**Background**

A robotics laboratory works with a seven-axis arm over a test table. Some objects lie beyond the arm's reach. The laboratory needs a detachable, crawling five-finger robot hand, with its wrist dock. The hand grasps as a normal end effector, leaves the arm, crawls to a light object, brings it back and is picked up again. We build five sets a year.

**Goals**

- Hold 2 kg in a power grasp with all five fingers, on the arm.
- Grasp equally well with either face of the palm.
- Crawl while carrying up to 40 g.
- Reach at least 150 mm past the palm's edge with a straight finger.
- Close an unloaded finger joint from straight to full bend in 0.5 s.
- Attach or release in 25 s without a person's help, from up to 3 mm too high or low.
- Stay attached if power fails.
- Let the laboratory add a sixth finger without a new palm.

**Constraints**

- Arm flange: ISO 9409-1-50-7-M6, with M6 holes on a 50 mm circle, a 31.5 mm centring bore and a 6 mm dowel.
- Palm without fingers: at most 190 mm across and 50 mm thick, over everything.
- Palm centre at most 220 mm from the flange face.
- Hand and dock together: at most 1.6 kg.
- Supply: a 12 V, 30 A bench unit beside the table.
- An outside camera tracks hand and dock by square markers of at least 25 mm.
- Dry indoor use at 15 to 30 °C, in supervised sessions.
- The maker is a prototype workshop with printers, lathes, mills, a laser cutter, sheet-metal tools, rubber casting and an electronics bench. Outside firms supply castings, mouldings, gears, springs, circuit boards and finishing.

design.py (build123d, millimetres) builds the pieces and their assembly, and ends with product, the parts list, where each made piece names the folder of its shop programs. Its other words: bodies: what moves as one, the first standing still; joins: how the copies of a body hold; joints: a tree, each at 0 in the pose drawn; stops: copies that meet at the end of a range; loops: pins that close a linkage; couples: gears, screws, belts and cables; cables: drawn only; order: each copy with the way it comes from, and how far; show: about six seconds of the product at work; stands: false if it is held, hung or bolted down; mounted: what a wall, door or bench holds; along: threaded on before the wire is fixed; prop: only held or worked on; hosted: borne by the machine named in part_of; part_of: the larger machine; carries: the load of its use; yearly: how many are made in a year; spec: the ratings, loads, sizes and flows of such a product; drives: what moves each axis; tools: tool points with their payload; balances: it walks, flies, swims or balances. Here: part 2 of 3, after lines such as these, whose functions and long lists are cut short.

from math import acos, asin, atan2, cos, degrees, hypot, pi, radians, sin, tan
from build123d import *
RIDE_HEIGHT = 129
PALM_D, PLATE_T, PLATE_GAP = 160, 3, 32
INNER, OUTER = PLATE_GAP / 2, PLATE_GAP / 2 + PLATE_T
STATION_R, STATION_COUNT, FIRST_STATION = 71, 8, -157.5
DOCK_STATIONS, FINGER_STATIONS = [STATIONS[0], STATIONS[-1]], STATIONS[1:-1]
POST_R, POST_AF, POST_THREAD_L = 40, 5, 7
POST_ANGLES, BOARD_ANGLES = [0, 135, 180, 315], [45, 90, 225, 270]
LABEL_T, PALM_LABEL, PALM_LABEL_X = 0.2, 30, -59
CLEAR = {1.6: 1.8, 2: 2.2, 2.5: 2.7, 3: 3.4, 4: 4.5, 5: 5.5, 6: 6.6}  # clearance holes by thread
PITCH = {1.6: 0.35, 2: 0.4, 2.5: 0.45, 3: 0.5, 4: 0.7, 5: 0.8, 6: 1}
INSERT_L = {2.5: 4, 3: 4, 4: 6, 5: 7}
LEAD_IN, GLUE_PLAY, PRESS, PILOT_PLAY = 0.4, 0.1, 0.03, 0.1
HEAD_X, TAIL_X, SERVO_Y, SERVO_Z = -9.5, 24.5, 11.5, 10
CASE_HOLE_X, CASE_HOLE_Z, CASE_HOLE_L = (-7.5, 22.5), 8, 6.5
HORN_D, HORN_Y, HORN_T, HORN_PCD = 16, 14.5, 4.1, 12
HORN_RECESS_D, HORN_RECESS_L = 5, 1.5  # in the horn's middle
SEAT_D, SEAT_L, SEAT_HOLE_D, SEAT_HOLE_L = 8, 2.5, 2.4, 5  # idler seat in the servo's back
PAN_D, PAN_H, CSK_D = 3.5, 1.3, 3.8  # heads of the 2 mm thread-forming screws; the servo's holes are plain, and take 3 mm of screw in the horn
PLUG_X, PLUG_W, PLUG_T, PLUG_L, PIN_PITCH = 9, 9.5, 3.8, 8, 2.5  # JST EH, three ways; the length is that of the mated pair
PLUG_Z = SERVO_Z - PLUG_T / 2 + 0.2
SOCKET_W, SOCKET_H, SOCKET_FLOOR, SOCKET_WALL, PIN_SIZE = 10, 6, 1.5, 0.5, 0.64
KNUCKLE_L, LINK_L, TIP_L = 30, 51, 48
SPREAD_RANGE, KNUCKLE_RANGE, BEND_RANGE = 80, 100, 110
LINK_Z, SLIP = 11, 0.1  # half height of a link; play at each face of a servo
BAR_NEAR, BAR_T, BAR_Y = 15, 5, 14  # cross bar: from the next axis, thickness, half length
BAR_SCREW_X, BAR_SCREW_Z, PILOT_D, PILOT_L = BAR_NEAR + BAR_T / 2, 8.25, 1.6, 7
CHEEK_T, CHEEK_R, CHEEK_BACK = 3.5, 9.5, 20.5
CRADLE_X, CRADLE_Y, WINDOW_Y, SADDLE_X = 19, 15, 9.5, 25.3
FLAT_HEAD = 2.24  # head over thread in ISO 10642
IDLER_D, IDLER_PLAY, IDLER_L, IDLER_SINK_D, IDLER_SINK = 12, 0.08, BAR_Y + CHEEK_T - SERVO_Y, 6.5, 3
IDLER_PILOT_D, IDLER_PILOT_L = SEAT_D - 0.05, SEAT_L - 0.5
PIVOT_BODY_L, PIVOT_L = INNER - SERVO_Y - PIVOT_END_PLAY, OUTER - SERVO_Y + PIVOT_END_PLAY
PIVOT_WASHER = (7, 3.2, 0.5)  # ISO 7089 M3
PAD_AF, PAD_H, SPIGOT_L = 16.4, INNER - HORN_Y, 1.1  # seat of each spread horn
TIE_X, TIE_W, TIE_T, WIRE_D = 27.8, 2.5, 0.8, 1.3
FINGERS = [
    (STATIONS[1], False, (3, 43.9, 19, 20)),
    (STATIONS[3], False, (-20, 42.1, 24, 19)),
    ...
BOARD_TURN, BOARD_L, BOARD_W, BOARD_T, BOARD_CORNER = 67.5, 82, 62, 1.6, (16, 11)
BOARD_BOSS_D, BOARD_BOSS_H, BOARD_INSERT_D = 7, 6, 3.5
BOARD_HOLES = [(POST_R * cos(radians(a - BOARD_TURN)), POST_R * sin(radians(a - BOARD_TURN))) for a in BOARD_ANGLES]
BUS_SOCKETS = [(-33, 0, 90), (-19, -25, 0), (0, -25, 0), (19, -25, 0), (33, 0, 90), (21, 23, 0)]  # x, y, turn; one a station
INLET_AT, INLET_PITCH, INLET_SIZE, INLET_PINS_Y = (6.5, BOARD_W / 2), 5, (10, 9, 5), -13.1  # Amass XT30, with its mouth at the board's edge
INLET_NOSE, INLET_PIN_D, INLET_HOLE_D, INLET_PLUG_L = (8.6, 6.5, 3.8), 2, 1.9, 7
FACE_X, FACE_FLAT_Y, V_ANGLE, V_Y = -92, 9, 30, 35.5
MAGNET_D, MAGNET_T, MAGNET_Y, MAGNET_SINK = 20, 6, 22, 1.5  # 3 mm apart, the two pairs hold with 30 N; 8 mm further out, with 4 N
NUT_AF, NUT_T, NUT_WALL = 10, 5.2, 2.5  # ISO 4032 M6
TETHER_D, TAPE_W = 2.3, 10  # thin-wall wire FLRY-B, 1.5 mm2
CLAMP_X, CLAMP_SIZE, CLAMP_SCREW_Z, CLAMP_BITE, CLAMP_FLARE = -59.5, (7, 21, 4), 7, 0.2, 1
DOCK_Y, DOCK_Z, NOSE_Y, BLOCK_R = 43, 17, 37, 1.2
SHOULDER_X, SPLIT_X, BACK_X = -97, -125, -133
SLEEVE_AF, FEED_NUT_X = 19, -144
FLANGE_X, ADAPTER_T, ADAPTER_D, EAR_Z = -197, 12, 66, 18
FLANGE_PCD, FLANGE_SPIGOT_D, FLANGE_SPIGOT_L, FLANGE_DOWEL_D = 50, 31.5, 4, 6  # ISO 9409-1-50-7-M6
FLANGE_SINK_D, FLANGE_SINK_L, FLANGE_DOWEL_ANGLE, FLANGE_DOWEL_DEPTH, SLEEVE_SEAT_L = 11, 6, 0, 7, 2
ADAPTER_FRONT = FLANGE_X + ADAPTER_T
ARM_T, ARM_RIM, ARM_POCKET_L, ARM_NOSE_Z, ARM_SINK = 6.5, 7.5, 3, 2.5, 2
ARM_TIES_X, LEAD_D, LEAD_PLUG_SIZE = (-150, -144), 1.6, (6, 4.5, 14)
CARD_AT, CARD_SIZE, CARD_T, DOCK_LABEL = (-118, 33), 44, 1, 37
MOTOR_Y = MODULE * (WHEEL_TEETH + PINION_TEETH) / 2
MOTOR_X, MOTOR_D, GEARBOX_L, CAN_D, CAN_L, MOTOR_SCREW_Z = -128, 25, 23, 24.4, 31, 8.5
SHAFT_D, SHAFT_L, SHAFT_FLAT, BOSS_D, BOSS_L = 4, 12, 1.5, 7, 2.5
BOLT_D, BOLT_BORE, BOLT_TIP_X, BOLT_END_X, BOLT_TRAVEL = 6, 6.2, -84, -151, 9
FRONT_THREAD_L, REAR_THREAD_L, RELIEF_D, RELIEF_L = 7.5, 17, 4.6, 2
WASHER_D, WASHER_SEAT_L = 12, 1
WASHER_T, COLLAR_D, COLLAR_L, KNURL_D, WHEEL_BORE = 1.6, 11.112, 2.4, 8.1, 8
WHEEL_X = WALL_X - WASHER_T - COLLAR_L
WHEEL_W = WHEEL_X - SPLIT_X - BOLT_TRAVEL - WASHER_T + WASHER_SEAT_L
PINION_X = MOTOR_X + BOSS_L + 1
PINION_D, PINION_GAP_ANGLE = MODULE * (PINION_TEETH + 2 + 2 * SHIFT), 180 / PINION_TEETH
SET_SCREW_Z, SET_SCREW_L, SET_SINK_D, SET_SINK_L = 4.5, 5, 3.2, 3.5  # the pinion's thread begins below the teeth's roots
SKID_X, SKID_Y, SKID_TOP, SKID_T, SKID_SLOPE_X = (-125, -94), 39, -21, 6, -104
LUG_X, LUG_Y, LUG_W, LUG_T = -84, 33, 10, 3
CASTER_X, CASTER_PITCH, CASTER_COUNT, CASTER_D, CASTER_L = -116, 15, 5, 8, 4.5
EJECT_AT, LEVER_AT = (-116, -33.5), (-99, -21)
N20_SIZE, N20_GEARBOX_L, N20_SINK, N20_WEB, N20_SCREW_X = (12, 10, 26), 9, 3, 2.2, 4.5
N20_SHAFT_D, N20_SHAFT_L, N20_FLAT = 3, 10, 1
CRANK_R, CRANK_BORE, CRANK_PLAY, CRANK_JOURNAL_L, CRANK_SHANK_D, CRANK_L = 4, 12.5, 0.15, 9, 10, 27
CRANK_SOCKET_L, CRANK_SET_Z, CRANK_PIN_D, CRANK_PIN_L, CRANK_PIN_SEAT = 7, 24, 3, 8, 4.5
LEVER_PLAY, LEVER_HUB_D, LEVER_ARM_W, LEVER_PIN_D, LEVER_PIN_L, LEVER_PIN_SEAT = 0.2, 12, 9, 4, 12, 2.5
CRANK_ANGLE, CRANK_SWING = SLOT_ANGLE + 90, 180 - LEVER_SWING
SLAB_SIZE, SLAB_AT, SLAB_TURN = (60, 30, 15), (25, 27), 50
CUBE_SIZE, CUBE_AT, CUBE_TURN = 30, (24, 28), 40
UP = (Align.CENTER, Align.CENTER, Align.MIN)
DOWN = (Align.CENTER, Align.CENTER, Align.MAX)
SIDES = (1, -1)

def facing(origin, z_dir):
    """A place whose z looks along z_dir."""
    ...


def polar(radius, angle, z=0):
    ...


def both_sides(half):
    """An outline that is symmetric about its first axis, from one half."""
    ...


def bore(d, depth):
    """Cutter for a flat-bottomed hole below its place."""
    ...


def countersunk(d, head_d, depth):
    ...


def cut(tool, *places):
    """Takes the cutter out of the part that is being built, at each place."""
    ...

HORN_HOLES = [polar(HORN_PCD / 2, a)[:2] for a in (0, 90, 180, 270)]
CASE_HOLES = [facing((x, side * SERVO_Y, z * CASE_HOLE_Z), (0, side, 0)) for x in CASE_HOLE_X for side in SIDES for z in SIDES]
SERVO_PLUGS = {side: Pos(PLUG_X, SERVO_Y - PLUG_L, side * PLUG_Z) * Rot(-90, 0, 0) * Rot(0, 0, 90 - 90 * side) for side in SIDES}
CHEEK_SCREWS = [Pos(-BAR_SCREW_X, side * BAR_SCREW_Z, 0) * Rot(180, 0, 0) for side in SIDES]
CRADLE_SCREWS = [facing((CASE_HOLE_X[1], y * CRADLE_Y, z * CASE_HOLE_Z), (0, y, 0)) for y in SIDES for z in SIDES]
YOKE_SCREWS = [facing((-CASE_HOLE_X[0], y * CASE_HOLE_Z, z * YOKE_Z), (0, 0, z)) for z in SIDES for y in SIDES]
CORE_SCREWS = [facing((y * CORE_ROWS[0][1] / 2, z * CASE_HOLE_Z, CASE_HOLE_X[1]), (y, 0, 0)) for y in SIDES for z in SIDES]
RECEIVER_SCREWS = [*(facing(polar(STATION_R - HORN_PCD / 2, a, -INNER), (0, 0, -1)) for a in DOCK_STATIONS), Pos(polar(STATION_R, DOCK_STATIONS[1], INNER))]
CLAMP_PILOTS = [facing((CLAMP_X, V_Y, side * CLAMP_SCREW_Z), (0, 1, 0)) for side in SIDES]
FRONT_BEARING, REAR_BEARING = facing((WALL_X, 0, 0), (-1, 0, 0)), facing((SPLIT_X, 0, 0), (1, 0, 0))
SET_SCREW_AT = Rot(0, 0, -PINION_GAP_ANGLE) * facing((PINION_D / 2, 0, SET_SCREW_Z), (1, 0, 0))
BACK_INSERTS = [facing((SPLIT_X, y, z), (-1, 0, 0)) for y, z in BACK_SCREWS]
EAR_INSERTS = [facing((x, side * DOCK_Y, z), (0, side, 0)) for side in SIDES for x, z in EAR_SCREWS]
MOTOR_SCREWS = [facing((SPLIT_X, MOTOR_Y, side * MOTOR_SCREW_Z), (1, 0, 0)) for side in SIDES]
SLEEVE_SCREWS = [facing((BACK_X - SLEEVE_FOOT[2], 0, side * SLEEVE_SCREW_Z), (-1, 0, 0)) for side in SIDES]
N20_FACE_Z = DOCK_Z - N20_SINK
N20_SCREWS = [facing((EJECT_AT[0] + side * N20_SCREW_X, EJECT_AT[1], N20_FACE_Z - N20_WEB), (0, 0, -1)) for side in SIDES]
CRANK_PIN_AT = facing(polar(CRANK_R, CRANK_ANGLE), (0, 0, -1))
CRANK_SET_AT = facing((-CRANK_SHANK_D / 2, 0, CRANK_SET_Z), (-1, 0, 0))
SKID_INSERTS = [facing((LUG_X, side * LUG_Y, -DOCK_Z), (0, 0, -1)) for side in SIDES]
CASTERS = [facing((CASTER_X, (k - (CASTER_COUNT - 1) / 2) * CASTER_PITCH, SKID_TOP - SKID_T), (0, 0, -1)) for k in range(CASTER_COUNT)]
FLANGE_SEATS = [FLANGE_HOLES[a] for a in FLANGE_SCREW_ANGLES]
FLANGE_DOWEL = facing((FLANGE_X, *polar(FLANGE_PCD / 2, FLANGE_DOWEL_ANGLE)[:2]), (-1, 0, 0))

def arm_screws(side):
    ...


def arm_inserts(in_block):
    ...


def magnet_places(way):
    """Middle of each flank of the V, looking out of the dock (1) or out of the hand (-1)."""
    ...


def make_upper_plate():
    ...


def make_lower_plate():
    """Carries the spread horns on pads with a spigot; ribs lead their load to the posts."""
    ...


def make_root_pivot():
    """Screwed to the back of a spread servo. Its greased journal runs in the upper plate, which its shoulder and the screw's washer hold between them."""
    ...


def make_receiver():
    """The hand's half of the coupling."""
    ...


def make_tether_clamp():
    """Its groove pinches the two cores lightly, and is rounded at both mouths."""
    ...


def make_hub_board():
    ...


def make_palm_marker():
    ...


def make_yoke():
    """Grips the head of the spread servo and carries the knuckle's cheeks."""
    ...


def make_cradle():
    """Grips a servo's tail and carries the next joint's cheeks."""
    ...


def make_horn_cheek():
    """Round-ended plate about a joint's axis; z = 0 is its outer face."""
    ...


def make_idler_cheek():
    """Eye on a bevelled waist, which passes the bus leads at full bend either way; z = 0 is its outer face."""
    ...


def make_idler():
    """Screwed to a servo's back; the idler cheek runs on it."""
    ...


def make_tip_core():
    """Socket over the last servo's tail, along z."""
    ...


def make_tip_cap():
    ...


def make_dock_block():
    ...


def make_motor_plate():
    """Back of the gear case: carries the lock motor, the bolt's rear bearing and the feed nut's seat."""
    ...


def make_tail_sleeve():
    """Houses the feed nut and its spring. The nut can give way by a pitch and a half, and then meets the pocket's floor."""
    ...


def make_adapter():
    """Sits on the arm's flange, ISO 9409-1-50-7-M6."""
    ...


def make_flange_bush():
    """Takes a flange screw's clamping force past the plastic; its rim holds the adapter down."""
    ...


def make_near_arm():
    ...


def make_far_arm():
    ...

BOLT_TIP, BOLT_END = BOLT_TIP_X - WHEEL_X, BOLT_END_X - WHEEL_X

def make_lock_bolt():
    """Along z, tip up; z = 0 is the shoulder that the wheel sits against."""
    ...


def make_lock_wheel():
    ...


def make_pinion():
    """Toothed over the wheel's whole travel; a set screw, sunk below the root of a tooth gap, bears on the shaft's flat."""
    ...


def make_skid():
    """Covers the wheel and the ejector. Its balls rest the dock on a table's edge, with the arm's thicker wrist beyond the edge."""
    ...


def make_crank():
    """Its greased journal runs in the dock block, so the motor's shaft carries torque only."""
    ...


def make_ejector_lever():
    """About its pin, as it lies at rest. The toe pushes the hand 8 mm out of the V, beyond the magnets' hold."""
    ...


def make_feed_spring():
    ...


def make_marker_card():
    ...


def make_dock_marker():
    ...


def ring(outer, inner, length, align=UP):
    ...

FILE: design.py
def screw(kind, d, length):
    """The head bears on z = 0, or is flush with it if countersunk."""
    head_d, head_h = {"cap": (1.5 * d + (1 if d > 2.5 else 0.75), d), "pan": (2 * d, 0.8 * d), "low pan": (PAN_D, PAN_H), "button": (1.9 * d, 0.55 * d), "flat": (FLAT_HEAD * d, 0), "forming": (CSK_D, 0), "set": (d, 0)}[kind]
    with BuildPart() as part:
        Cylinder(d / 2, length, align=DOWN)
        chamfer(part.edges().group_by(Axis.Z)[0], 0.12 * d)
        if kind in ("flat", "forming"):
            Cone(d / 2, head_d / 2, (head_d - d) / 2, align=DOWN)
        elif head_h:
            Cylinder(head_d / 2, head_h, align=UP)
            chamfer(part.edges().group_by(Axis.Z)[-1], head_h * (0.1 if kind == "cap" else 0.55))
        with BuildSketch(Plane.XY.offset(head_h)):
            RegularPolygon(d * (0.25 if kind == "set" else 0.33), 6, major_radius=False)
        extrude(amount=-0.45 * d, mode=Mode.SUBTRACT)
    return part.part


def insert(thread):
    return ring(thread + 1, thread, INSERT_L[thread], DOWN)


def dowel(d, length):
    with BuildPart() as pin:
        Cylinder(d / 2, length, align=UP)
        chamfer(pin.edges().filter_by(GeomType.CIRCLE), d / 10)
    return pin.part


def nut(thread, across_flats, height):
    with BuildPart() as part:
        with BuildSketch():
            RegularPolygon(across_flats / 2, 6, major_radius=False)
            Circle(thread / 2, mode=Mode.SUBTRACT)
        extrude(amount=height)
    return part.part


POST_ENDS = [Pos(0, 0, PLATE_GAP), Rot(180, 0, 0)]


def make_post():
    with BuildPart() as post:
        with BuildSketch():
            RegularPolygon(POST_AF / 2, 6, major_radius=False)
        extrude(amount=PLATE_GAP)
        cut(bore(2.5, POST_THREAD_L), *POST_ENDS)
    return post.part


def plug_pins(size):
    with BuildPart() as pins:
        with GridLocations(PIN_PITCH, 0, 3, 1):
            Box(size, size, 4, align=UP)
    return pins.part


def make_servo_case():
    with BuildPart() as case:
        with BuildSketch(Plane.XZ):
            with Locations(((HEAD_X + TAIL_X) / 2, 0)):
                Rectangle(TAIL_X - HEAD_X, 2 * SERVO_Z)
        extrude(amount=SERVO_Y, both=True)
        chamfer(case.edges().filter_by(Axis.Y), 0.5)
        for place in SERVO_PLUGS.values():
            add(place * Solid.make_box(PLUG_W, PLUG_T, PLUG_L, Plane((-PLUG_W / 2, -PLUG_T / 2, 0))), mode=Mode.SUBTRACT)
            add(place * plug_pins(PIN_SIZE))
        cut(bore(HORN_D + 0.4, HORN_T - HORN_Y + SERVO_Y + SLIP) + bore(6, 4), facing((0, -SERVO_Y, 0), (0, -1, 0)))
        cut(bore(SEAT_D, SEAT_L) + bore(SEAT_HOLE_D, SEAT_L + SEAT_HOLE_L), facing((0, SERVO_Y, 0), (0, 1, 0)))
        cut(bore(PILOT_D, CASE_HOLE_L), *CASE_HOLES)
    return case.part


def make_servo_horn():
    """z = 0 is its face; the output shaft points down."""
    with BuildPart() as horn:
        Cylinder(HORN_D / 2, HORN_T, align=DOWN)
        Cylinder(5.94 / 2, HORN_Y - SERVO_Y + 3.9, align=DOWN)
        cut(bore(PILOT_D, HORN_T), *(Pos(at) for at in HORN_HOLES))
        cut(bore(HORN_RECESS_D, HORN_RECESS_L), Pos())
    return horn.part


def plug_nose():
    """The part of a plug that enters a socket; it goes in one way round only."""
    with BuildPart() as nose:
        with Locations((0, -SOCKET_WALL / 2)):
            Box(SOCKET_W - 2 * SOCKET_WALL, PLUG_T - SOCKET_WALL, SOCKET_H - SOCKET_FLOOR, align=UP)
    return nose.part


def make_bus_plug():
    """JST EHR-3: it is pushed on toward -z, and its three latch windows look along -y."""
    with BuildPart() as plug:
        add(plug_nose())
        with Locations((0, 0, PLUG_L)):
            Box(PLUG_W, PLUG_T, PLUG_L - SOCKET_H + SOCKET_FLOOR, align=DOWN)
        add(plug_pins(PIN_SIZE - 2 * PRESS), mode=Mode.SUBTRACT)
        with Locations([(k * PIN_PITCH, -PLUG_T / 2, PLUG_L / 2) for k in (-1, 0, 1)]):
            Box(1.1, 1.4, 3, mode=Mode.SUBTRACT)
    return plug.part


def make_bus_socket():
    """JST B3B-EH-A."""
    with BuildPart() as socket:
        Box(SOCKET_W, PLUG_T, SOCKET_H, align=UP)
        with Locations((0, 0, SOCKET_FLOOR)):
            add(plug_nose(), mode=Mode.SUBTRACT)
            add(plug_pins(PIN_SIZE))
    return socket.part


def inlet_nose(pin_d):
    """The part of an XT30 plug that enters the socket; two cut corners key it."""
    with BuildPart() as nose:
        with BuildSketch(Plane.XZ) as outline:
            with Locations((0, INLET_SIZE[2] / 2)):
                Rectangle(INLET_NOSE[0], INLET_NOSE[2])
            chamfer(outline.vertices().group_by(Axis.X)[-1], 1)
            with Locations([(side * INLET_PITCH / 2, INLET_SIZE[2] / 2) for side in SIDES]):
                Circle(pin_d / 2, mode=Mode.SUBTRACT)
        extrude(amount=INLET_NOSE[1])
    return nose.part


def make_inlet_socket():
    """XT30PW-M, lying on the board; the origin is under its mouth, which looks along +y."""
    with BuildPart() as socket:
        Box(*INLET_SIZE, align=(Align.CENTER, Align.MAX, Align.MIN))
        add(inlet_nose(INLET_PIN_D), mode=Mode.SUBTRACT)
        with Locations([(side * INLET_PITCH / 2, INLET_PINS_Y - 0.8, 0) for side in SIDES]):
            Box(1.6, -INLET_PINS_Y - INLET_SIZE[1] + 0.8, INLET_SIZE[2] / 2 + 0.8, align=(Align.CENTER, Align.MIN, Align.MIN))
    return socket.part


def make_tether_plug():
    """XT30U-F, with the tether's cores soldered in its cups."""
    with BuildPart() as plug:
        Box(INLET_SIZE[0], INLET_PLUG_L, INLET_SIZE[2], align=(Align.CENTER, Align.MIN, Align.MIN))
        add(inlet_nose(INLET_PIN_D - 2 * PRESS))
        cut(bore(TETHER_D + 0.2, 3), *(facing((side * INLET_PITCH / 2, INLET_PLUG_L, INLET_SIZE[2] / 2), (0, 1, 0)) for side in SIDES))
    return plug.part


def make_lead_plug():
    """JST SMP-02V, latched and keyed; the leads enter from below."""
    with BuildPart() as plug:
        Box(*LEAD_PLUG_SIZE, align=UP)
        with Locations((0, LEAD_PLUG_SIZE[1] / 2, LEAD_PLUG_SIZE[2] / 3)):
            Box(2.5, 1.5, LEAD_PLUG_SIZE[2] / 2, align=(Align.CENTER, Align.MIN, Align.MIN))
        cut(bore(LEAD_D + 0.1, 4), *(facing((side * PIN_PITCH / 2, 0, 0), (0, 0, -1)) for side in SIDES))
    return plug.part


def make_tape_band():
    with BuildPart() as band:
        with BuildSketch():
            SlotCenterToCenter(TETHER_D, TETHER_D + 1)
            SlotCenterToCenter(TETHER_D, TETHER_D, mode=Mode.SUBTRACT)
        extrude(amount=TAPE_W / 2, both=True)
    return band.part


def tie(band, head_at):
    """Cable tie round an outline, with its head outside it."""
    with BuildPart() as part:
        with BuildSketch():
            Polygon(band, align=None)
            offset(amount=TIE_T)
        extrude(amount=TIE_W / 2, both=True)
        with Locations(head_at):
            Box(4, 4.4, 4.4)
        with BuildSketch():
            Polygon(band, align=None)
        extrude(amount=TIE_W, both=True, mode=Mode.SUBTRACT)
    return part.part


def make_lead_tie():
    saddle_y = BAR_Y + CHEEK_T
    return tie(both_sides([(saddle_y + WIRE_D + 0.2, 2.2), (saddle_y, LINK_Z), (WINDOW_Y, LINK_Z)]), (WINDOW_Y - 2, 0))  # its head lies in the cradle's window


def make_arm_tie():
    top = EAR_Z + (ARM_NOSE_Z - EAR_Z) * (ARM_TIES_X[0] - TIE_W / 2 - ADAPTER_FRONT) / (SHOULDER_X - ADAPTER_FRONT)
    return tie([(0, -EAR_Z), (ARM_T, -EAR_Z), (ARM_T + 1.9, -1), (ARM_T + 1.9, 7), (ARM_T, top), (0, top)], (ARM_T + 2.4, -12))


def make_magnet():
    with BuildPart() as magnet:
        Cylinder(MAGNET_D / 2, MAGNET_T, align=DOWN)
        cut(countersunk(CLEAR[4], FLAT_HEAD * 4, MAGNET_T), Pos())
        add(ring(MAGNET_D - 3, MAGNET_D - 4, 0.4, DOWN), mode=Mode.SUBTRACT)
    return magnet.part


def make_caster():
    with BuildPart() as caster:
        Cylinder(CASTER_D / 2, CASTER_L, align=DOWN)
        Cylinder(CASTER_D / 2 + 1, 1, align=UP)
        with Locations((0, 0, 1)):
            Cone(3.6, 3, 0.8, align=UP)
        with Locations((0, 0, 0.6)):
            Sphere(2.4)
    return caster.part


def make_lock_motor():
    """25 mm spur gearmotor; z = 0 is its face."""
    with BuildPart() as motor:
        Cylinder(CAN_D / 2, GEARBOX_L + CAN_L, align=DOWN)
        chamfer(motor.edges().group_by(Axis.Z)[0], 0.8)
        Cylinder(MOTOR_D / 2, GEARBOX_L, align=DOWN)
        with Locations((0, 0, -GEARBOX_L / 2)):  # seam of the gearbox's shell
            add(ring(MOTOR_D, MOTOR_D - 0.6, 0.4), mode=Mode.SUBTRACT)
        cut(bore(3, 0.8), *(facing((0, side * CAN_D / 2, -GEARBOX_L - 3), (0, side, 0)) for side in SIDES))  # vents
        Cylinder(BOSS_D / 2, BOSS_L, align=UP)
        with Locations((0, 0, -GEARBOX_L - CAN_L)):
            Cylinder(3, 1, align=DOWN)
            with GridLocations(0, 16, 1, 2):  # tabs, folded flat
                Box(3, 2, 0.5, align=DOWN)
        cut(bore(SHAFT_D + 0.06, BOSS_L + 6), Pos(0, 0, BOSS_L))
        cut(bore(3, 5), *(Pos(0, side * MOTOR_SCREW_Z) for side in SIDES))
    return motor.part


def make_lock_shaft():
    with BuildPart() as shaft:
        with Locations((0, 0, SHAFT_L)):
            Cylinder(SHAFT_D / 2, SHAFT_L + 5.9, align=DOWN)
        with Locations((SHAFT_FLAT, 0, BOSS_L + 1)):
            Box(SHAFT_D, SHAFT_D, SHAFT_L, align=(Align.MIN, Align.CENTER, Align.MIN), mode=Mode.SUBTRACT)
    return shaft.part


def make_eject_motor():
    """N20 gearmotor, standing on its face."""
    with BuildPart() as motor:
        with BuildSketch():
            RectangleRounded(*N20_SIZE[:2], 1)
        extrude(amount=N20_GEARBOX_L)
        with BuildSketch():
            Circle(N20_SIZE[0] / 2)
            Rectangle(*N20_SIZE[:2], mode=Mode.INTERSECT)
        extrude(amount=N20_SIZE[2])
        with Locations((0, 0, N20_SIZE[2])):
            Cylinder(2.4, 1, align=UP)
            with GridLocations(8, 0, 2, 1):
                Box(0.4, 1.5, 2, align=UP)
        cut(bore(N20_SHAFT_D + 0.06, 5), Rot(180, 0, 0))
        cut(bore(1.6, 2.5), *(facing((side * N20_SCREW_X, 0, 0), (0, 0, -1)) for side in SIDES))
    return motor.part


def make_eject_shaft():
    with BuildPart() as shaft:
        with Locations((0, 0, -N20_SHAFT_L)):
            Cylinder(N20_SHAFT_D / 2, N20_SHAFT_L + 4.9, align=UP)
        with Locations((-N20_FLAT, 0, -1)):
            Box(N20_SHAFT_D, N20_SHAFT_D, N20_SHAFT_L, align=(Align.MAX, Align.CENTER, Align.MAX), mode=Mode.SUBTRACT)
    return shaft.part


def toy_block(size):
    with BuildPart() as block:
        Box(*size, align=UP)
        fillet(block.edges(), 1)
    return block.part


# ---------------------------------------------------------------- where everything sits, and in which order
PALM = Pos(0, 0, RIDE_HEIGHT)
AXES = ("spread", "knuckle", "middle", "end")
LINKS = ("root", "proximal", "medial", "distal")
UPRIGHT = Location(Plane((0, 0, 0), x_dir=(-1, 0, 0), z_dir=(0, 1, 0)))  # the spread servo: tail inward, horn down
ALONG = facing((0, 0, 0), (1, 0, 0))
places, bodies, joins, joints, drives, cables, tools = {}, {"dock": []}, [], [], [], [], []


def frames(number):
    """The four links of a finger, each at its axis with x toward the tip."""
    station, _, (spread, *bends) = FINGERS[number]
    links = [PALM * Rot(0, 0, station) * Pos(STATION_R, 0, 0) * Rot(0, 0, spread)]
    for length, bend in zip((KNUCKLE_L, LINK_L, LINK_L), bends):
        links.append(links[-1] * Pos(length, 0, 0) * Rot(0, bend, 0))
    return links


def point(place, at=(0, 0, 0)):
    return [round(v, 3) for v in (place * Pos(at)).position]


def way(place, direction=(0, 0, 1)):
    return [round(v, 5) for v in ((place * Pos(direction)).position - place.position).normalized()]


def copy(piece, body, place):
    places.setdefault(piece, []).append(place)
    bodies.setdefault(body, []).append(name := f"{piece}-{len(places[piece])}")
    return name


def fit(steps, piece, body, spots, comes=(0, 0, 1), travel=20, join=None, **words):
    """Places copies, each coming in along its own direction; join is the copy they are fixed to, and how."""
    names, sides = [], {}
    for place in spots if isinstance(spots, list) else [spots]:
        names.append(copy(piece, body, place))
        sides.setdefault(tuple(way(place, comes)), []).append(names[-1])
    steps += [{"put": put, "from": list(side), "travel": travel, **words} for side, put in sides.items()]
    joins.extend([name, *join] for name in names if join)
    return names if isinstance(spots, list) else names[0]


def group(steps, name, inner, **words):
    steps += [{"group": name, "steps": inner}, {"put": [f"@{name}"], **words}]


def on(frame, spots, lift=0):
    return [frame * place * Pos(0, 0, lift) for place in spots]


def loom(stops, d, finish, offsets):
    """Wires side by side through stops: body, frame, point, direction, and the step from one wire to the next."""
    for k in offsets:
        cables.append({"d": d, "finish": finish, "through": [[body, point(frame, Vector(at) + Vector(step) * k), way(frame, heading)] for body, frame, at, heading, step in stops]})


def bus_lead(*stops):
    loom(stops, WIRE_D, "black rubber", (-1, 0, 1))


def fit_servo(steps, frame, case_body, horn_body):
    pair = [copy("Servo case", case_body, frame), copy("Servo horn", horn_body, frame * facing((0, -HORN_Y, 0), (0, -1, 0)))]
    steps.append({"put": pair, "from": way(frame, (0, 1, 0)), "travel": 30})
    return pair


def fit_magnets(steps, body, seat, looks):
    spots = on(PALM, magnet_places(looks), -MAGNET_SINK)
    fit(steps, "Insert M4", body, on(Pos(), spots, -MAGNET_T), join=(seat, "press"))
    fit(steps, "Dock magnet" if looks > 0 else "Hand magnet", body, spots)
    fit(steps, "Magnet screw", body, spots)


def build_finger(number):
    """Steps, joints, drives and leads of one finger."""
    station, flipped, angles = FINGERS[number]
    axes, steps, left = frames(number), [], -1 if flipped else 1
    link = [frame * Rot(180 * flipped, 0, 0) for frame in axes]
    body = [f"{name} {number + 1}" for name in LINKS]
    servos = [fit_servo(steps, axes[0] * UPRIGHT, body[0], "palm")]
    fit(steps, "Yoke", body[0], axes[0], (1, 0, 0))
    fit(steps, "Cheek screw", body[0], on(axes[0], YOKE_SCREWS))
    fit(steps, "Bus plug", body[0], on(axes[0] * UPRIGHT, SERVO_PLUGS.values()), join=(servos[0][0], "press"))
    fit(steps, "Root pivot", body[0], axes[0] * Pos(0, 0, SERVO_Y))
    for k in (1, 2, 3):
        fork = link[k - 1] * Pos(LINK_L if k > 1 else KNUCKLE_L, 0, 0)
        horn_side, idler_side = (fork * facing((0, side * (BAR_Y + CHEEK_T), 0), (0, -side, 0)) for side in (-1, 1))
        fit(steps, "Horn cheek", body[k - 1], horn_side, (0, 0, -1))
        fit(steps, "Cheek screw", body[k - 1], on(horn_side, CHEEK_SCREWS))
        servos.append(fit_servo(steps, link[k], body[k], body[k - 1]))
        places["Servo horn"][-1] = fork * facing((0, -HORN_Y, 0), (0, -1, 0))
        fit(steps, "Horn screw", body[k - 1], [horn_side * facing((*at, 0), (0, 0, -1)) for at in HORN_HOLES])
        fit(steps, "Bus plug", body[k], [link[k] * SERVO_PLUGS[side] for side in (SIDES if k < 3 else (-1,))], join=(servos[k][0], "press"))
        idler = link[k] * facing((0, SERVO_Y, 0), (0, 1, 0))
        fit(steps, "Idler", body[k], idler)
        fit(steps, "Idler screw", body[k], idler * Pos(0, 0, IDLER_L - IDLER_SINK))
        fit(steps, "Idler cheek", body[k - 1], idler_side, (0, 0, -1))
        fit(steps, "Cheek screw", body[k - 1], on(idler_side, CHEEK_SCREWS))
        if k < 3:
            cradle = fit(steps, "Cradle", body[k], link[k], (1, 0, 0))
            fit(steps, "Case screw", body[k], on(link[k], CRADLE_SCREWS))
            fit(steps, "Lead tie", body[k], link[k] * Pos(TIE_X, 0, 0) * ALONG, join=(cradle, "tie"), in_place="tied")
    core = fit(steps, "Tip core", body[3], link[3] * ALONG)
    fit(steps, "Cheek screw", body[3], on(link[3] * ALONG, CORE_SCREWS))
    cap = fit(steps, "Tip cap", body[3], link[3] * ALONG, travel=35, join=(core, "snap"))
    tools.append({"on": cap, "at": point(link[3], (TIP_L - 10, 0, 0)), "payload_kg": 0.4})

    for k, limit in enumerate((SPREAD_RANGE, KNUCKLE_RANGE, BEND_RANGE, BEND_RANGE)):
        name = f"{AXES[k]} {number + 1}"
        joints.append({"name": name, "type": "hinge", "on": body[k - 1] if k else "palm", "moves": body[k], "at": point(axes[k]),
                       "axis": way(axes[k], (0, 1, 0) if k else (0, 0, 1)), "range": [-limit - angles[k], limit - angles[k]]})
        drives.append({"joint": name, "by": servos[k], "rated": 0.3, "peak": 0.92, "speed": 390, "brake": False})

    row, tight = (PIN_PITCH, 0, 0), WIRE_D + 0.1

    def plug(k, side, out):
        """Stops from a plug outward (1) or toward it (-1): the wires lean toward the tail and the middle, out of the idler cheek's sweep."""
        stops = [((PLUG_X, SERVO_Y, side * PLUG_Z), (0.2, 1, -0.05 * side), row), ((12.2, 19, side * 5.7), (0.45, 0.85, -0.35 * side), (1.7, 0, 0.5 * side))]
        if out < 0:
            stops += [((13, 24.5, side * 3.8), (-0.3, 1, -0.25 * side), (1, 0, side)), ((6, 29.5, side * 1.5), (-1, 0, -0.15 * side), (0, 0, side * tight))]
        return [(body[k], link[k], at, Vector(heading) * out, step) for at, heading, step in stops[::out]]

    def root_plug(side, out):
        return body[0], axes[0], (-PLUG_X, side * PLUG_Z, SERVO_Y), (0, side * out, 0.5 * out), row

    socket = BOARD * Pos(*BUS_SOCKETS[FINGER_STATIONS.index(station)][:2], BOARD_T + SOCKET_FLOOR) * Rot(0, 0, BUS_SOCKETS[FINGER_STATIONS.index(station)][2])
    bus_lead(("palm", socket, (0, 0, PLUG_L), (0, 0, 1), row),
             ("palm", Pos(socket.position) * Rot(0, 0, station), (-8, -left * 11, 20), (0.5, -1.2 * left, 0.6), (0, -1.1 * left, -1)),  # slack for the spread
             (body[0], axes[0], (-28, -left * 21, 9), (1, 0.6 * left, -0.6), (0, -left * tight, 0)),
             (body[0], axes[0], (-11, -left * 22, 11), (0.9, 0.7 * left, 1), (1.8, -left * 0.5, 0)), root_plug(-left, -1))
    bus_lead(root_plug(left, 1), (body[0], axes[0], (-5, left * 21, 9), (0.7, 0.6 * left, -0.5), (tight, -left * tight, 0)),
             (body[0], link[0], (16, 25, 0), (1, 0.3, 0), (0, 0, tight)), *plug(1, 1, -1))
    for k, side in ((1, -1), (2, 1)):
        bus_lead(*plug(k, side, 1), (body[k], link[k], (18.5, 22, side * 2.8), (1, -0.15, -0.4 * side), (0.6, 0, 1.3 * side)),
                 (body[k], link[k], (TIE_X, BAR_Y + CHEEK_T + tight / 2, 0), (1, 0, 0), (0, 0, side * tight)),
                 (body[k], link[k], (LINK_L - 10, 23.5, 0), (1, 0.6, 0), (0, 0, side * tight)), *plug(k + 1, -1, -1))
    return steps, socket

def build_hand():
    steps, below = [], (0, 0, -1)
    lower = fit(steps, "Lower plate", "palm", PALM * Pos(0, 0, -OUTER))
    fit(steps, "Insert M2.5", "palm", [PALM * facing(polar(POST_R, a, -OUTER), below) for a in BOARD_ANGLES], join=(lower, "press"))
    fit(steps, "Post", "palm", [PALM * Rot(0, 0, a) * Pos(POST_R, 0, -INNER) for a in POST_ANGLES])
    fit(steps, "Plate screw", "palm", [PALM * facing(polar(POST_R, a, -OUTER), below) for a in POST_ANGLES])

    inner = []
    receiver = fit(inner, "Receiver", "palm", PALM)
    fit(inner, "Insert M2.5", "palm", on(PALM, RECEIVER_SCREWS), join=(receiver, "press"))
    fit(inner, "Nut", "palm", PALM * facing((FACE_X + NUT_WALL, 0, 0), (1, 0, 0)) * Rot(0, 0, 30), travel=30, join=(receiver, "glue"))
    fit_magnets(inner, "palm", receiver, -1)
    fit(inner, "Tether clamp", "palm", PALM * facing((CLAMP_X, V_Y, 0), (0, 1, 0)))
    fit(inner, "Cheek screw", "palm", on(PALM, CLAMP_PILOTS, CLAMP_SIZE[2]))
    group(steps, "receiver", inner, **{"from": [0, 0, 1], "travel": 40})
    fit(steps, "Plate screw", "palm", on(PALM, RECEIVER_SCREWS[:2], PLATE_T))

    inner, inlet = [], BOARD * Pos(*INLET_AT, BOARD_T)
    board = fit(inner, "Hub board", "palm", BOARD)
    sockets = fit(inner, "Bus socket", "palm", [BOARD * Pos(x, y, BOARD_T) * Rot(0, 0, turn) for x, y, turn in BUS_SOCKETS], join=(board, "solder"))
    inlet_socket = fit(inner, "Inlet socket", "palm", inlet, join=(board, "solder"))
    group(steps, "hub", inner, **{"from": [0, 0, 1], "travel": 40})
    fit(steps, "Board screw", "palm", on(BOARD, [Pos(at) for at in BOARD_HOLES], BOARD_T))
    fit(steps, "Tether plug", "palm", inlet, join=(inlet_socket, "press"), path=[list(polar(INLET_NOSE[1] + 1, BOARD_TURN + 90)), [0, 0, 30]])

    for number, (station, _, _) in enumerate(FINGERS):
        root = PALM * Rot(0, 0, station) * Pos(STATION_R, 0, -INNER)
        inner, socket = build_finger(number)
        places["Servo horn"][4 * number] = root * facing((0, 0, PAD_H), below)
        group(steps, f"finger {number + 1}", inner, path=[[0, 0, 2], list(polar(260, station))])
        fit(steps, "Spread screw", "palm", [root * facing((*at, -PLATE_T), below) for at in HORN_HOLES])
        fit(steps, "Bus plug", "palm", socket, join=(sockets[FINGER_STATIONS.index(station)], "press"))

    inner = []
    upper = fit(inner, "Upper plate", "palm", PALM * Pos(0, 0, OUTER) * Rot(180, 0, 0))
    fit(inner, "Palm marker", "palm", PALM * Pos(PALM_LABEL_X, 0, OUTER), join=(upper, "glue"))
    for station in (a for a in FINGER_STATIONS if a not in [finger[0] for finger in FINGERS]):  # the empty station keeps its pivot, on a nut
        seat = PALM * Pos(polar(STATION_R, station, SERVO_Y))
        fit(inner, "Root pivot", "palm", seat, below)
        fit(inner, "Pivot washer", "palm", seat * Pos(0, 0, PIVOT_L))
        fit(inner, "Blanking screw", "palm", seat * Pos(0, 0, PIVOT_L + PIVOT_WASHER[2]))
        fit(inner, "Blanking nut", "palm", seat * facing((0, 0, -IDLER_PILOT_L), below))
    group(steps, "upper plate", inner, path=[[0, 0, 15], [-260, 0, 0]])
    fit(steps, "Plate screw", "palm", [PALM * Pos(polar(POST_R, a, OUTER)) for a in POST_ANGLES] + on(PALM, RECEIVER_SCREWS[2:], PLATE_T))
    for number in range(len(FINGERS)):
        top = frames(number)[0] * Pos(0, 0, SERVO_Y + PIVOT_L)
        fit(steps, "Pivot washer", f"root {number + 1}", top, travel=5)
        fit(steps, "Pivot screw", f"root {number + 1}", top * Pos(0, 0, PIVOT_WASHER[2]), travel=16)
    return steps


def build_dock():
    steps, forward = [], (1, 0, 0)
    block = fit(steps, "Dock block", "dock", PALM)
    fit(steps, "Insert M3", "dock", on(PALM, arm_inserts(True) + BACK_INSERTS), join=(block, "press"))
    fit(steps, "Insert M2.5", "dock", on(PALM, SKID_INSERTS), join=(block, "press"))
    fit_magnets(steps, "dock", block, 1)

    upright, below = PALM * Pos(*EJECT_AT, N20_FACE_Z), (0, 0, -1)
    steps.append({"put": [copy("Eject motor", "dock", upright), copy("Eject motor shaft", "crank", upright)], "from": [0, 0, 1], "travel": 30})
    fit(steps, "Eject motor screw", "dock", on(PALM, N20_SCREWS), travel=35)
    inner, foot = [], PALM * Pos(*EJECT_AT, -DOCK_Z)
    crank = fit(inner, "Crank", "crank", foot)
    fit(inner, "Crank pin", "crank", foot * CRANK_PIN_AT * Pos(0, 0, -CRANK_PIN_SEAT), join=(crank, "press"))
    group(steps, "crank", inner, **{"from": [0, 0, -1], "travel": 35})
    fit(steps, "Crank screw", "crank", foot * CRANK_SET_AT)
    fit(steps, "Lever pin", "dock", PALM * Pos(*LEVER_AT, SKID_TOP - LEVER_PIN_SEAT), below)  # block and skid shut it in
    fit(steps, "Ejector lever", "lever", PALM * Pos(*LEVER_AT, SKID_TOP + LEVER_PLAY), below)
    inner = []
    skid = fit(inner, "Skid", "dock", PALM)
    fit(inner, "Ball caster", "dock", on(PALM, CASTERS), join=(skid, "glue"))
    group(steps, "skid", inner, **{"from": [0, 0, -1], "travel": 20})
    fit(steps, "Skid screw", "dock", on(PALM, SKID_INSERTS, LUG_T - DOCK_Z - SKID_TOP))

    inner, shoulder = [], PALM * facing((WHEEL_X, 0, 0), forward)
    bolt = fit(inner, "Lock bolt", "bolt", shoulder)
    fit(inner, "Lock wheel", "bolt", shoulder * Pos(0, 0, -WHEEL_W), (0, 0, -1), 45, (bolt, "press"))
    fit(inner, "Thrust washer", "bolt", shoulder * Pos(0, 0, COLLAR_L), travel=45)
    group(steps, "bolt", inner, **{"from": [-1, 0, 0], "travel": 45})

    inner, face = [], PALM * facing((MOTOR_X, MOTOR_Y, 0), forward)
    tail = fit(inner, "Motor plate", "dock", PALM)
    fit(inner, "Insert M3", "dock", on(PALM, arm_inserts(False)), join=(tail, "press"))
    fit(inner, "Thrust washer", "dock", PALM * REAR_BEARING * Pos(0, 0, -WASHER_SEAT_L), join=(tail, "glue"))
    inner.append({"put": [copy("Lock motor", "dock", face), copy("Lock motor shaft", "pinion", face)], "from": [-1, 0, 0], "travel": 70})
    fit(inner, "Lock motor screw", "dock", on(PALM, MOTOR_SCREWS))
    pinion = face * Pos(0, 0, PINION_X - MOTOR_X) * Rot(0, 0, PINION_GAP_ANGLE)
    fit(inner, "Pinion", "pinion", pinion)
    fit(inner, "Set screw", "pinion", pinion * SET_SCREW_AT * Pos(0, 0, SHAFT_FLAT + SET_SCREW_L - PINION_D / 2))
    group(steps, "tail", inner, **{"from": [-1, 0, 0], "travel": 45})
    fit(steps, "Tail screw", "dock", on(PALM, BACK_INSERTS, SPLIT_X - BACK_X))
    fit(steps, "Nut", "dock", PALM * facing((FEED_NUT_X, 0, 0), (-1, 0, 0)), travel=50)
    inner = []
    fit(inner, "Tail sleeve", "dock", PALM)
    fit(inner, "Feed spring", "dock", PALM * facing((FEED_NUT_X - NUT_T, 0, 0), (-1, 0, 0)), (0, 0, -1), 55)
    group(steps, "sleeve", inner, **{"from": [-1, 0, 0], "travel": 30})
    fit(steps, "Cheek screw", "dock", on(PALM, SLEEVE_SCREWS))

    for side, piece in ((-1, "Near arm"), (1, "Far arm")):
        fit(steps, piece, "dock", PALM, (0, side, 0))
        fit(steps, "Arm screw", "dock", [PALM * facing((x, side * (DOCK_Y + ARM_T - ARM_SINK), z), (0, side, 0)) for x, z in arm_screws(side)])
    fit(steps, "Arm tie", "dock", [PALM * Location(Plane((x, -DOCK_Y, 0), x_dir=(0, -1, 0), z_dir=(-1, 0, 0))) for x in ARM_TIES_X], join=("Near arm-1", "tie"), in_place="tied")
    card = fit(steps, "Marker card", "dock", PALM * Pos(*CARD_AT, DOCK_Z), join=(block, "glue"))
    fit(steps, "Dock marker", "dock", PALM * Pos(*CARD_AT, DOCK_Z + CARD_T), join=(card, "glue"))
    return steps


def mount_dock():
    """The adapter is bolted to the arm first; the dock slides onto it, and comes off again by the four ear screws."""
    steps = []
    adapter = fit(steps, "Flange adapter", "dock", PALM)
    fit(steps, "Insert M5", "dock", on(PALM, EAR_INSERTS), join=(adapter, "press"))
    fit(steps, "Flange dowel", "dock", PALM * FLANGE_DOWEL * Pos(0, 0, -FLANGE_DOWEL_DEPTH), join=(adapter, "glue"))
    fit(steps, "Flange bush", "dock", on(PALM, FLANGE_SEATS, -FLANGE_SINK_L), join=(adapter, "glue"))
    fit(steps, "Flange screw", "dock", on(PALM, FLANGE_SEATS, -FLANGE_SINK_L), travel=25)
    group(steps, "dock", build_dock(), **{"from": [1, 0, 0], "travel": 20})
    fit(steps, "Ear screw", "dock", on(PALM, EAR_INSERTS, ARM_T))
    return steps


BOARD = PALM * Pos(0, 0, BOARD_BOSS_H - INNER) * Rot(0, 0, BOARD_TURN)
order = mount_dock()
group(order, "hand", build_hand(), **{"from": [1, 0, 0], "travel": 40})
fit(order, "Wooden slab", "palm", PALM * Pos(*SLAB_AT, OUTER) * Rot(0, 0, SLAB_TURN), join=("Upper plate-1", "rests"), path=[[0, 0, 4], [-60, 120, 0]])
fit(order, "Wooden cube", "palm", PALM * Pos(*CUBE_AT, OUTER + SLAB_SIZE[2]) * Rot(0, 0, CUBE_TURN), (-1, 0, 0), 80, ("Wooden slab-1", "rests"))

# The tether: two cores from their plug, under the clamp on the receiver's side, out of the rim and up to the bench supply.
tether_y, band = V_Y + (TETHER_D - CLAMP_BITE) / 2, PALM * Pos(-57, 95, 64) * Rot(-10, 0, 0)
loom([("palm", BOARD, (INLET_AT[0], INLET_AT[1] + INLET_PLUG_L - 2, BOARD_T + INLET_SIZE[2] / 2), (0, 1, 0), (INLET_PITCH, 0, 0)),
      ("palm", PALM, (-44, 29, -3), (-0.7, 0.7, 0.25), (1.2, 1.6, 2)),
      *(("palm", PALM, (CLAMP_X + end * CLAMP_SIZE[0] / 2, tether_y, 0), (-1, 0, 0), (0, 0, TETHER_D)) for end in SIDES),
      ("palm", PALM, (-75, 50, 0), (-0.1, 1, 0), (0, 0, TETHER_D)),
      ("palm", PALM, (-68, 84, 12), (0.25, 0.5, 0.8), (TETHER_D, 0, 0)),
      *(("palm", band, (0, 0, end * TAPE_W / 2), (0, 0, 1), (TETHER_D, 0, 0)) for end in (-1, 1)),
      ("palm", PALM, (-46, 100, 95), (0.55, 0.2, 0.8), (TETHER_D, 0, 0)),
      ("palm", PALM, (-18, 110, 123), (0.65, 0.25, 0.7), (TETHER_D, 0, 0)),
      ("palm", PALM, (25, 130, 198), (0.3, 0.2, 0.9), (TETHER_D, 0, 0))], TETHER_D, "#d9c84a plastic", (-0.5, 0.5))
fit(order, "Tape band", "palm", band, in_place="wound")
# The dock motors' leads: over the near arm, through its ties, and back along the host's wrist, where each pair ends in a plug.
tie_y = -DOCK_Y - ARM_T - 0.9
for start, tie_z, plug_x in (
        ([("dock", PALM, (*EJECT_AT, N20_FACE_Z + N20_SIZE[2] + 2), (0, 0, 1), (8, 0, 0)), ("dock", PALM, (-121, -47, 50), (-0.3, -1, -0.2), (1.8, 0, 0)),
          ("dock", PALM, (-125, -58, 20), (0, 0, -1), (1.8, 0, 0))], 5, -346),
        ([("dock", PALM, (MOTOR_X - GEARBOX_L - CAN_L - 1.4, MOTOR_Y, 0), (0, -1, 0), (0, 0, 16)), ("dock", PALM, (-177, 12, -12), (0.8, -0.7, -0.3), (0, 0, 1.8)),
          ("dock", PALM, (-146, -8, -13), (0.4, -1, 0.1), (1.8, 0, 0)), ("dock", PALM, (-139, -36, 10), (0.1, -0.5, 1), (1.8, 0, 0)),
          ("dock", PALM, (-135, -47, 20), (0.3, -1, 0), (1.8, 0, 0)), ("dock", PALM, (-131, -57, 10), (-0.2, 0, -1), (-1.8, 0, 0))], 1.4, -373)):
    plug_at = PALM * Pos(plug_x, -68, -52)
    loom(start + [*(("dock", PALM, (x, tie_y, tie_z), (-1, 0, 0), (0, 0, 1.7)) for x in reversed(ARM_TIES_X)),
                  ("dock", PALM, (-180, -60, tie_z + 16), (-1, -0.1, 0), (0, 0, 1.8)), ("dock", PALM, (-240, -64, tie_z - 16), (-1, 0, -0.6), (0, 0, 1.8)),
                  ("dock", plug_at, (20, 0, tie_z - 20), (-1, 0, 0), (0, 0, 1.8)), ("dock", plug_at, (0, 0, 3), (0, 0, 1), (PIN_PITCH, 0, 0))], LEAD_D, "#8e2a1e plastic", (-0.5, 0.5))
    fit(order, "Lead plug", "dock", plug_at)

UNLOCKED, FIRST_PUSH = -360 * BOLT_TRAVEL / PITCH[6], 10
joints += [
    # The bolt runs in the feed nut. If it meets the hand's nut out of step, the feed nut gives up to one pitch against its spring
    {"name": "lock", "type": "screw", "on": "dock", "moves": "bolt", "at": point(PALM, (WHEEL_X, 0, 0)), "axis": [1, 0, 0], "pitch": PITCH[6], "range": [UNLOCKED, 0]},
    {"name": "lock motor", "type": "hinge", "on": "dock", "moves": "pinion", "at": point(PALM, (MOTOR_X, MOTOR_Y, 0)), "axis": [1, 0, 0]},
    {"name": "eject", "type": "hinge", "on": "dock", "moves": "crank", "at": point(PALM, (*EJECT_AT, 0)), "axis": [0, 0, 1], "range": [0, CRANK_SWING],
     "after": {"lock": UNLOCKED, "undock": FIRST_PUSH}},
    {"name": "ejector lever", "type": "hinge", "on": "dock", "moves": "lever", "at": point(PALM, (*LEVER_AT, 0)), "axis": [0, 0, -1]},
    # Once the bolt is out, the ejector pushes the hand off the magnets; the 4 N that remain are under its feet's grip of 9 N.
    {"name": "undock", "type": "slide", "on": "dock", "moves": "palm", "at": point(PALM, (FACE_X, 0, 0)), "axis": [1, 0, 0], "range": [0, 90], "comes_out": True, "after": {"lock": UNLOCKED}},
]
drives += [
    # 1 : 75 gearbox, 0.21 N m at 0.6 A, through 12 : 25 teeth. The bolt is run in at that current, which clamps the flanks with 250 N;
    # hand and payload ask 200. It is backed out at up to 1.2 A, twice the torque, which a warm motor still draws.
    {"joint": "lock", "by": ["Lock motor-1", "Lock motor shaft-1"], "rated": 0.42, "peak": 0.9, "speed": 285, "brake": False},
    # 1 : 380 gearbox, limited to 0.35 A. The crank starts from its dead centre, so 0.12 N m part the magnets.
    {"joint": "eject", "by": ["Eject motor-1", "Eject motor shaft-1"], "rated": 0.12, "peak": 0.2, "speed": 510, "brake": False},
]


def footfall(number, ahead, lift):
    """Joint values that put a foot so far ahead of where it stands, and so far off the table."""
    station, _, angles = FINGERS[number]
    links, ball = frames(number), TIP_L - 12
    foot = (links[3] * Pos(ball, 0, 0)).position - links[0].position + Vector(ahead, 0, lift)
    out, down = hypot(foot.X, foot.Y) - KNUCKLE_L, -foot.Z
    ends = {curl / 10: (LINK_L * polar(1, angles[2] + curl / 10)[0] + LINK_L + polar(ball, angles[2] + angles[3] + curl / 5)[0],
                        LINK_L * polar(1, angles[2] + curl / 10)[1] + polar(ball, angles[2] + angles[3] + curl / 5)[1]) for curl in range(-180, 500)}
    curl = min(ends, key=lambda c: abs(hypot(*ends[c]) - hypot(out, down)))
    values = (degrees(atan2(foot.Y, foot.X)) - station - angles[0], degrees(atan2(down, out) - atan2(*ends[curl][::-1])) - angles[1], curl, curl)
    return {f"{axis} {number + 1}": round(value, 1) for axis, value in zip(AXES, values)}


def trot():
    """The hand leans out on its four feet as the ejector pushes; then diagonal pairs of legs swing in turn while the other pair pushes the palm on."""
    gone, feet = FIRST_PUSH, dict.fromkeys((0, 1, 3, 4), -FIRST_PUSH)
    moves = [{"move": {"eject": CRANK_SWING, "undock": gone, **{name: value for leg in feet for name, value in footfall(leg, -gone, 0.5).items()}}, "seconds": 0.5}]
    for push, swung in ((0, {0: 26, 3: 8}), (36, {1: 8, 4: 26}), (36, {0: 26, 3: 8}), (8, {1: 0, 4: 0})):
        landed = {leg: swung.get(leg, ahead - push) for leg, ahead in feet.items()}
        for part, lift in ((0.5, 16), (1, 0)):
            move = {"undock": gone + part * push, "eject": 0}
            for leg, ahead in feet.items():
                move |= footfall(leg, ahead + part * (landed[leg] - ahead), 0.5 + lift * (leg in swung))
            moves.append({"move": move, "seconds": 0.4})
        gone, feet = gone + push, landed
    return moves


def own_thread(d, start, end, male=False, pitch=None):
    return {"male": male, "d": d, "pitch": pitch or PITCH[d], "from": list(start), "to": list(end)}


def tapped(d, depth, spots):
    return [own_thread(d, point(place), point(place, (0, 0, -depth))) for place in spots]


def forming(head, d, length, finish, grams):
    """A screw that forms its own thread in a plain hole in plastic."""
    return {"bought": f"{head} thread-forming screw for plastics {d}x{length}", "material": "stainless steel 304" if finish == BRIGHT else "steel", "finish": finish, "grams": grams,
            "threads": [own_thread(d, (0, 0, -0.9 if head == "countersunk" else 0), (0, 0, -length), True, -0.45 * d)]}


def made(folder, material, finish, **words):
    return {"folder": folder, "material": material, "finish": finish, **words}


BLACK, WHITE, BRIGHT, DARK = "#1b1b1d plastic", "#f2f2f0 plastic", "stainless steel", "blackened steel"
SERVO = "Dynamixel XC330-T288-T servo 12 V 0.9 A"
LOCK_MOTOR, EJECT_MOTOR = "25GA-370 DC gear motor 12 V 100 rpm 2 A", "N20 DC gear motor 12 V 85 rpm 0.75 A"

if __name__ == "__main__":
    def copies(piece, shape):
        return [place * shape for place in places[piece]]

    assembly = Compound(children=[
        *copies("Dock block", make_dock_block()),  # Dock block
        *copies("Motor plate", make_motor_plate()),  # Motor plate
        *copies("Tail sleeve", make_tail_sleeve()),  # Tail sleeve
        *copies("Flange adapter", make_adapter()),  # Flange adapter
        *copies("Flange bush", make_flange_bush()),  # Flange bush
        *copies("Near arm", make_near_arm()),  # Near arm
        *copies("Far arm", make_far_arm()),  # Far arm
        *copies("Lock bolt", make_lock_bolt()),  # Lock bolt
        *copies("Lock wheel", make_lock_wheel()),  # Lock wheel
        *copies("Pinion", make_pinion()),  # Pinion
        *copies("Feed spring", make_feed_spring()),  # Feed spring
        *copies("Skid", make_skid()),  # Skid
        *copies("Crank", make_crank()),  # Crank
        *copies("Ejector lever", make_ejector_lever()),  # Ejector lever
        *copies("Marker card", make_marker_card()),  # Marker card
        *copies("Dock marker", make_dock_marker()),  # Dock marker
        *copies("Lower plate", make_lower_plate()),  # Lower plate
        *copies("Upper plate", make_upper_plate()),  # Upper plate
        *copies("Post", make_post()),  # Post
        *copies("Root pivot", make_root_pivot()),  # Root pivot
        *copies("Receiver", make_receiver()),  # Receiver
        *copies("Tether clamp", make_tether_clamp()),  # Tether clamp
        *copies("Hub board", make_hub_board()),  # Hub board
        *copies("Palm marker", make_palm_marker()),  # Palm marker
        *copies("Yoke", make_yoke()),  # Yoke
        *copies("Cradle", make_cradle()),  # Cradle
        *copies("Horn cheek", make_horn_cheek()),  # Horn cheek
        *copies("Idler cheek", make_idler_cheek()),  # Idler cheek
        *copies("Idler", make_idler()),  # Idler
        *copies("Tip core", make_tip_core()),  # Tip core
        *copies("Tip cap", make_tip_cap()),  # Tip cap
        *copies("Servo case", make_servo_case()),  # Servo case
        *copies("Servo horn", make_servo_horn()),  # Servo horn
        *copies("Bus plug", make_bus_plug()),  # Bus plug
        *copies("Bus socket", make_bus_socket()),  # Bus socket
        *copies("Inlet socket", make_inlet_socket()),  # Inlet socket
        *copies("Tether plug", make_tether_plug()),  # Tether plug
        *copies("Lead plug", make_lead_plug()),  # Lead plug
        *copies("Tape band", make_tape_band()),  # Tape band
        *copies("Lead tie", make_lead_tie()),  # Lead tie
        *copies("Arm tie", make_arm_tie()),  # Arm tie
        *copies("Dock magnet", make_magnet()),  # Dock magnet
        *copies("Hand magnet", make_magnet()),  # Hand magnet
        *copies("Ball caster", make_caster()),  # Ball caster
        *copies("Lock motor", make_lock_motor()),  # Lock motor
        *copies("Lock motor shaft", make_lock_shaft()),  # Lock motor shaft
        *copies("Eject motor", make_eject_motor()),  # Eject motor
        *copies("Eject motor shaft", make_eject_shaft()),  # Eject motor shaft
        *copies("Nut", nut(BOLT_D, NUT_AF, NUT_T)),  # Nut
        *copies("Blanking nut", nut(3, 5.5, 2.4)),  # Blanking nut
        *copies("Thrust washer", ring(WASHER_D, 6.4, WASHER_T)),  # Thrust washer
        *copies("Pivot washer", ring(*PIVOT_WASHER)),  # Pivot washer
        *copies("Crank pin", dowel(CRANK_PIN_D, CRANK_PIN_L)),  # Crank pin
        *copies("Lever pin", dowel(LEVER_PIN_D, LEVER_PIN_L)),  # Lever pin
        *copies("Flange dowel", dowel(FLANGE_DOWEL_D, 12)),  # Flange dowel
        *copies("Insert M2.5", insert(2.5)),  # Insert M2.5
        *copies("Insert M3", insert(3)),  # Insert M3
        *copies("Insert M4", insert(4)),  # Insert M4
        *copies("Insert M5", insert(5)),  # Insert M5
        *copies("Horn screw", screw("low pan", 2, 6)),  # Horn screw
        *copies("Spread screw", screw("low pan", 2, 7)),  # Spread screw
        *copies("Case screw", screw("low pan", 2, 8)),  # Case screw
        *copies("Cheek screw", screw("forming", 2, 8)),  # Cheek screw
        *copies("Idler screw", screw("button", 3, 10)),  # Idler screw
        *copies("Pivot screw", screw("cap", 3, 15)),  # Pivot screw
        *copies("Blanking screw", screw("cap", 3, 14)),  # Blanking screw
        *copies("Plate screw", screw("button", 2.5, 8)),  # Plate screw
        *copies("Board screw", screw("pan", 2.5, 10)),  # Board screw
        *copies("Magnet screw", screw("flat", 4, 12)),  # Magnet screw
        *copies("Eject motor screw", screw("pan", 1.6, 4)),  # Eject motor screw
        *copies("Lock motor screw", screw("flat", 3, 6)),  # Lock motor screw
        *copies("Set screw", screw("set", 3, SET_SCREW_L)),  # Set screw
        *copies("Crank screw", screw("set", 3, 4)),  # Crank screw
        *copies("Skid screw", screw("button", 2.5, 12)),  # Skid screw
        *copies("Tail screw", screw("cap", 3, 12)),  # Tail screw
        *copies("Arm screw", screw("cap", 3, 8)),  # Arm screw
        *copies("Ear screw", screw("cap", 5, 14)),  # Ear screw
        *copies("Flange screw", screw("cap", 6, 14)),  # Flange screw
        *copies("Wooden slab", toy_block(SLAB_SIZE)),  # Wooden slab
        *copies("Wooden cube", toy_block((CUBE_SIZE,) * 3)),  # Wooden cube
    ])

product = {
    "name": "Detachable crawling five-finger robot hand with its wrist dock",
    "yearly": 5,
    "part_of": "KUKA LBR iiwa robot arm",
    "stands": False,
    "mounted": ["Flange adapter-1", "Flange screw-1", "Flange screw-2"],
    "balances": True,
    "pieces": {
        "Dock block": made("dock_block", "PETG", WHITE),
        "Motor plate": made("motor_plate", "PETG", BLACK),
        "Tail sleeve": made("tail_sleeve", "PETG", WHITE),
        "Flange adapter": made("flange_adapter", "PLA", BLACK),
        "Flange bush": made("flange_bush", "stainless steel 303", BRIGHT),
        "Near arm": made("near_arm", "PLA", BLACK),
        "Far arm": made("far_arm", "PLA", BLACK),
        "Lock bolt": made("lock_bolt", "stainless steel 303", BRIGHT, threads=[own_thread(6, (0, 0, BOLT_TIP), (0, 0, BOLT_TIP - FRONT_THREAD_L), True), own_thread(6, (0, 0, BOLT_END), (0, 0, BOLT_END + REAR_THREAD_L), True)]),
        "Lock wheel": made("lock_wheel", "acetal (POM)", WHITE),
        "Pinion": made("pinion", "brass C360", "brass"),
        "Feed spring": made("feed_spring", "stainless steel 304", BRIGHT),
        "Skid": made("skid", "PLA", BLACK),
        "Crank": made("crank", "aluminium 6061-T6", "aluminium", threads=tapped(3, CRANK_SHANK_D / 2, [CRANK_SET_AT])),
        "Ejector lever": made("ejector_lever", "PETG", WHITE),
        "Marker card": made("marker_card", "acrylic", WHITE),
        "Dock marker": made("dock_marker", "PET", BLACK),
        "Lower plate": made("lower_plate", "PETG", WHITE),
        "Upper plate": made("upper_plate", "PETG", WHITE),
        "Root pivot": made("root_pivot", "aluminium 6061-T6", "aluminium"),
        "Receiver": made("receiver", "PETG", WHITE),
        "Tether clamp": made("tether_clamp", "PETG", WHITE),
        "Hub board": made("hub_board", "FR4", "green"),
        "Palm marker": made("palm_marker", "PET", BLACK),
        "Yoke": made("yoke", "PLA", BLACK),
        "Cradle": made("cradle", "PLA", BLACK),
        "Horn cheek": made("horn_cheek", "PLA", BLACK),
        "Idler cheek": made("idler_cheek", "PLA", BLACK),
        "Idler": made("idler", "acetal (POM)", BLACK),
        "Tip core": made("tip_core", "PLA", BLACK),
        "Tip cap": made("tip_cap", "silicone", "#b6b8bf plastic"),
        "Servo case": {"bought": SERVO, "material": "PC", "finish": "#26272b plastic", "grams": 21},
        "Servo horn": {"bought": SERVO, "material": "PC", "finish": BLACK, "grams": 2},
        "Bus plug": {"bought": "JST EHR-3 plug 3 A", "material": "PA6", "finish": WHITE, "grams": 0.3},
        "Bus socket": {"bought": "JST B3B-EH-A socket 3 A", "material": "PA6", "finish": WHITE, "grams": 0.3},
        "Inlet socket": {"bought": "Amass XT30PW-M socket 15 A", "material": "PA6", "finish": "yellow plastic", "grams": 1.2},
        "Tether plug": {"bought": "Amass XT30U-F plug 15 A", "material": "PA6", "finish": "yellow plastic", "grams": 1},
        "Lead plug": {"bought": "JST SMP-02V plug 3 A", "material": "PA6", "finish": "#3d5f8f plastic", "grams": 0.5},
        "Tape band": {"bought": "insulating tape 10 mm", "material": "PVC", "finish": BLACK, "grams": 0.1},
        "Lead tie": {"bought": "cable tie 2.5 x 100", "material": "PA6", "finish": BLACK, "grams": 0.2},
        "Arm tie": {"bought": "cable tie 2.5 x 150", "material": "PA6", "finish": BLACK, "grams": 0.3},
        **{piece: {"bought": f"neodymium pot magnet 20 x 6, countersunk for M4, {pole} pole out", "material": "steel", "finish": "nickel", "grams": 13}
           for piece, pole in (("Dock magnet", "north"), ("Hand magnet", "south"))},
        "Ball caster": {"bought": "ball transfer unit 8 x 4.5", "material": "stainless steel 304", "finish": BRIGHT, "grams": 2},
        "Lock motor": {"bought": LOCK_MOTOR, "material": "steel", "finish": "zinc steel", "grams": 85, "threads": tapped(3, 5, [Pos(0, side * MOTOR_SCREW_Z) for side in SIDES])},
        "Lock motor shaft": {"bought": LOCK_MOTOR, "material": "steel", "finish": BRIGHT, "grams": 1.7},
        "Eject motor": {"bought": EJECT_MOTOR, "material": "steel", "finish": "zinc steel", "grams": 10, "threads": tapped(1.6, 2.5, [facing((side * N20_SCREW_X, 0, 0), (0, 0, -1)) for side in SIDES])},
        "Eject motor shaft": {"bought": EJECT_MOTOR, "material": "steel", "finish": BRIGHT, "grams": 0.7},
        "Nut": {"bought": "ISO4032 M6"},
        "Blanking nut": {"bought": "ISO4032 M3"},
        "Thrust washer": {"bought": "ISO7089 M6"},
        "Post": {"bought": "hexagon standoff M2.5 x 32, tapped at both ends", "material": "aluminium 6061-T6", "finish": "aluminium", "grams": 1.7, "threads": tapped(2.5, POST_THREAD_L, POST_ENDS)},
        "Pivot washer": {"bought": "ISO7089 M3", "finish": BRIGHT},
        "Crank pin": {"bought": "ISO2338 3x8"},
        "Lever pin": {"bought": "ISO2338 4x12"},
        "Flange dowel": {"bought": "ISO2338 6x12"},
        **{f"Insert M{d}": {"bought": f"INSERT M{d}x{length}"} for d, length in INSERT_L.items()},
        "Horn screw": forming("pan head", 2, 6, DARK, 0.2),
        "Spread screw": forming("pan head", 2, 7, DARK, 0.2),
        "Case screw": forming("pan head", 2, 8, DARK, 0.2),
        "Cheek screw": forming("countersunk", 2, 8, BRIGHT, 0.2),
        "Idler screw": forming("button head", 3, 10, DARK, 0.6),
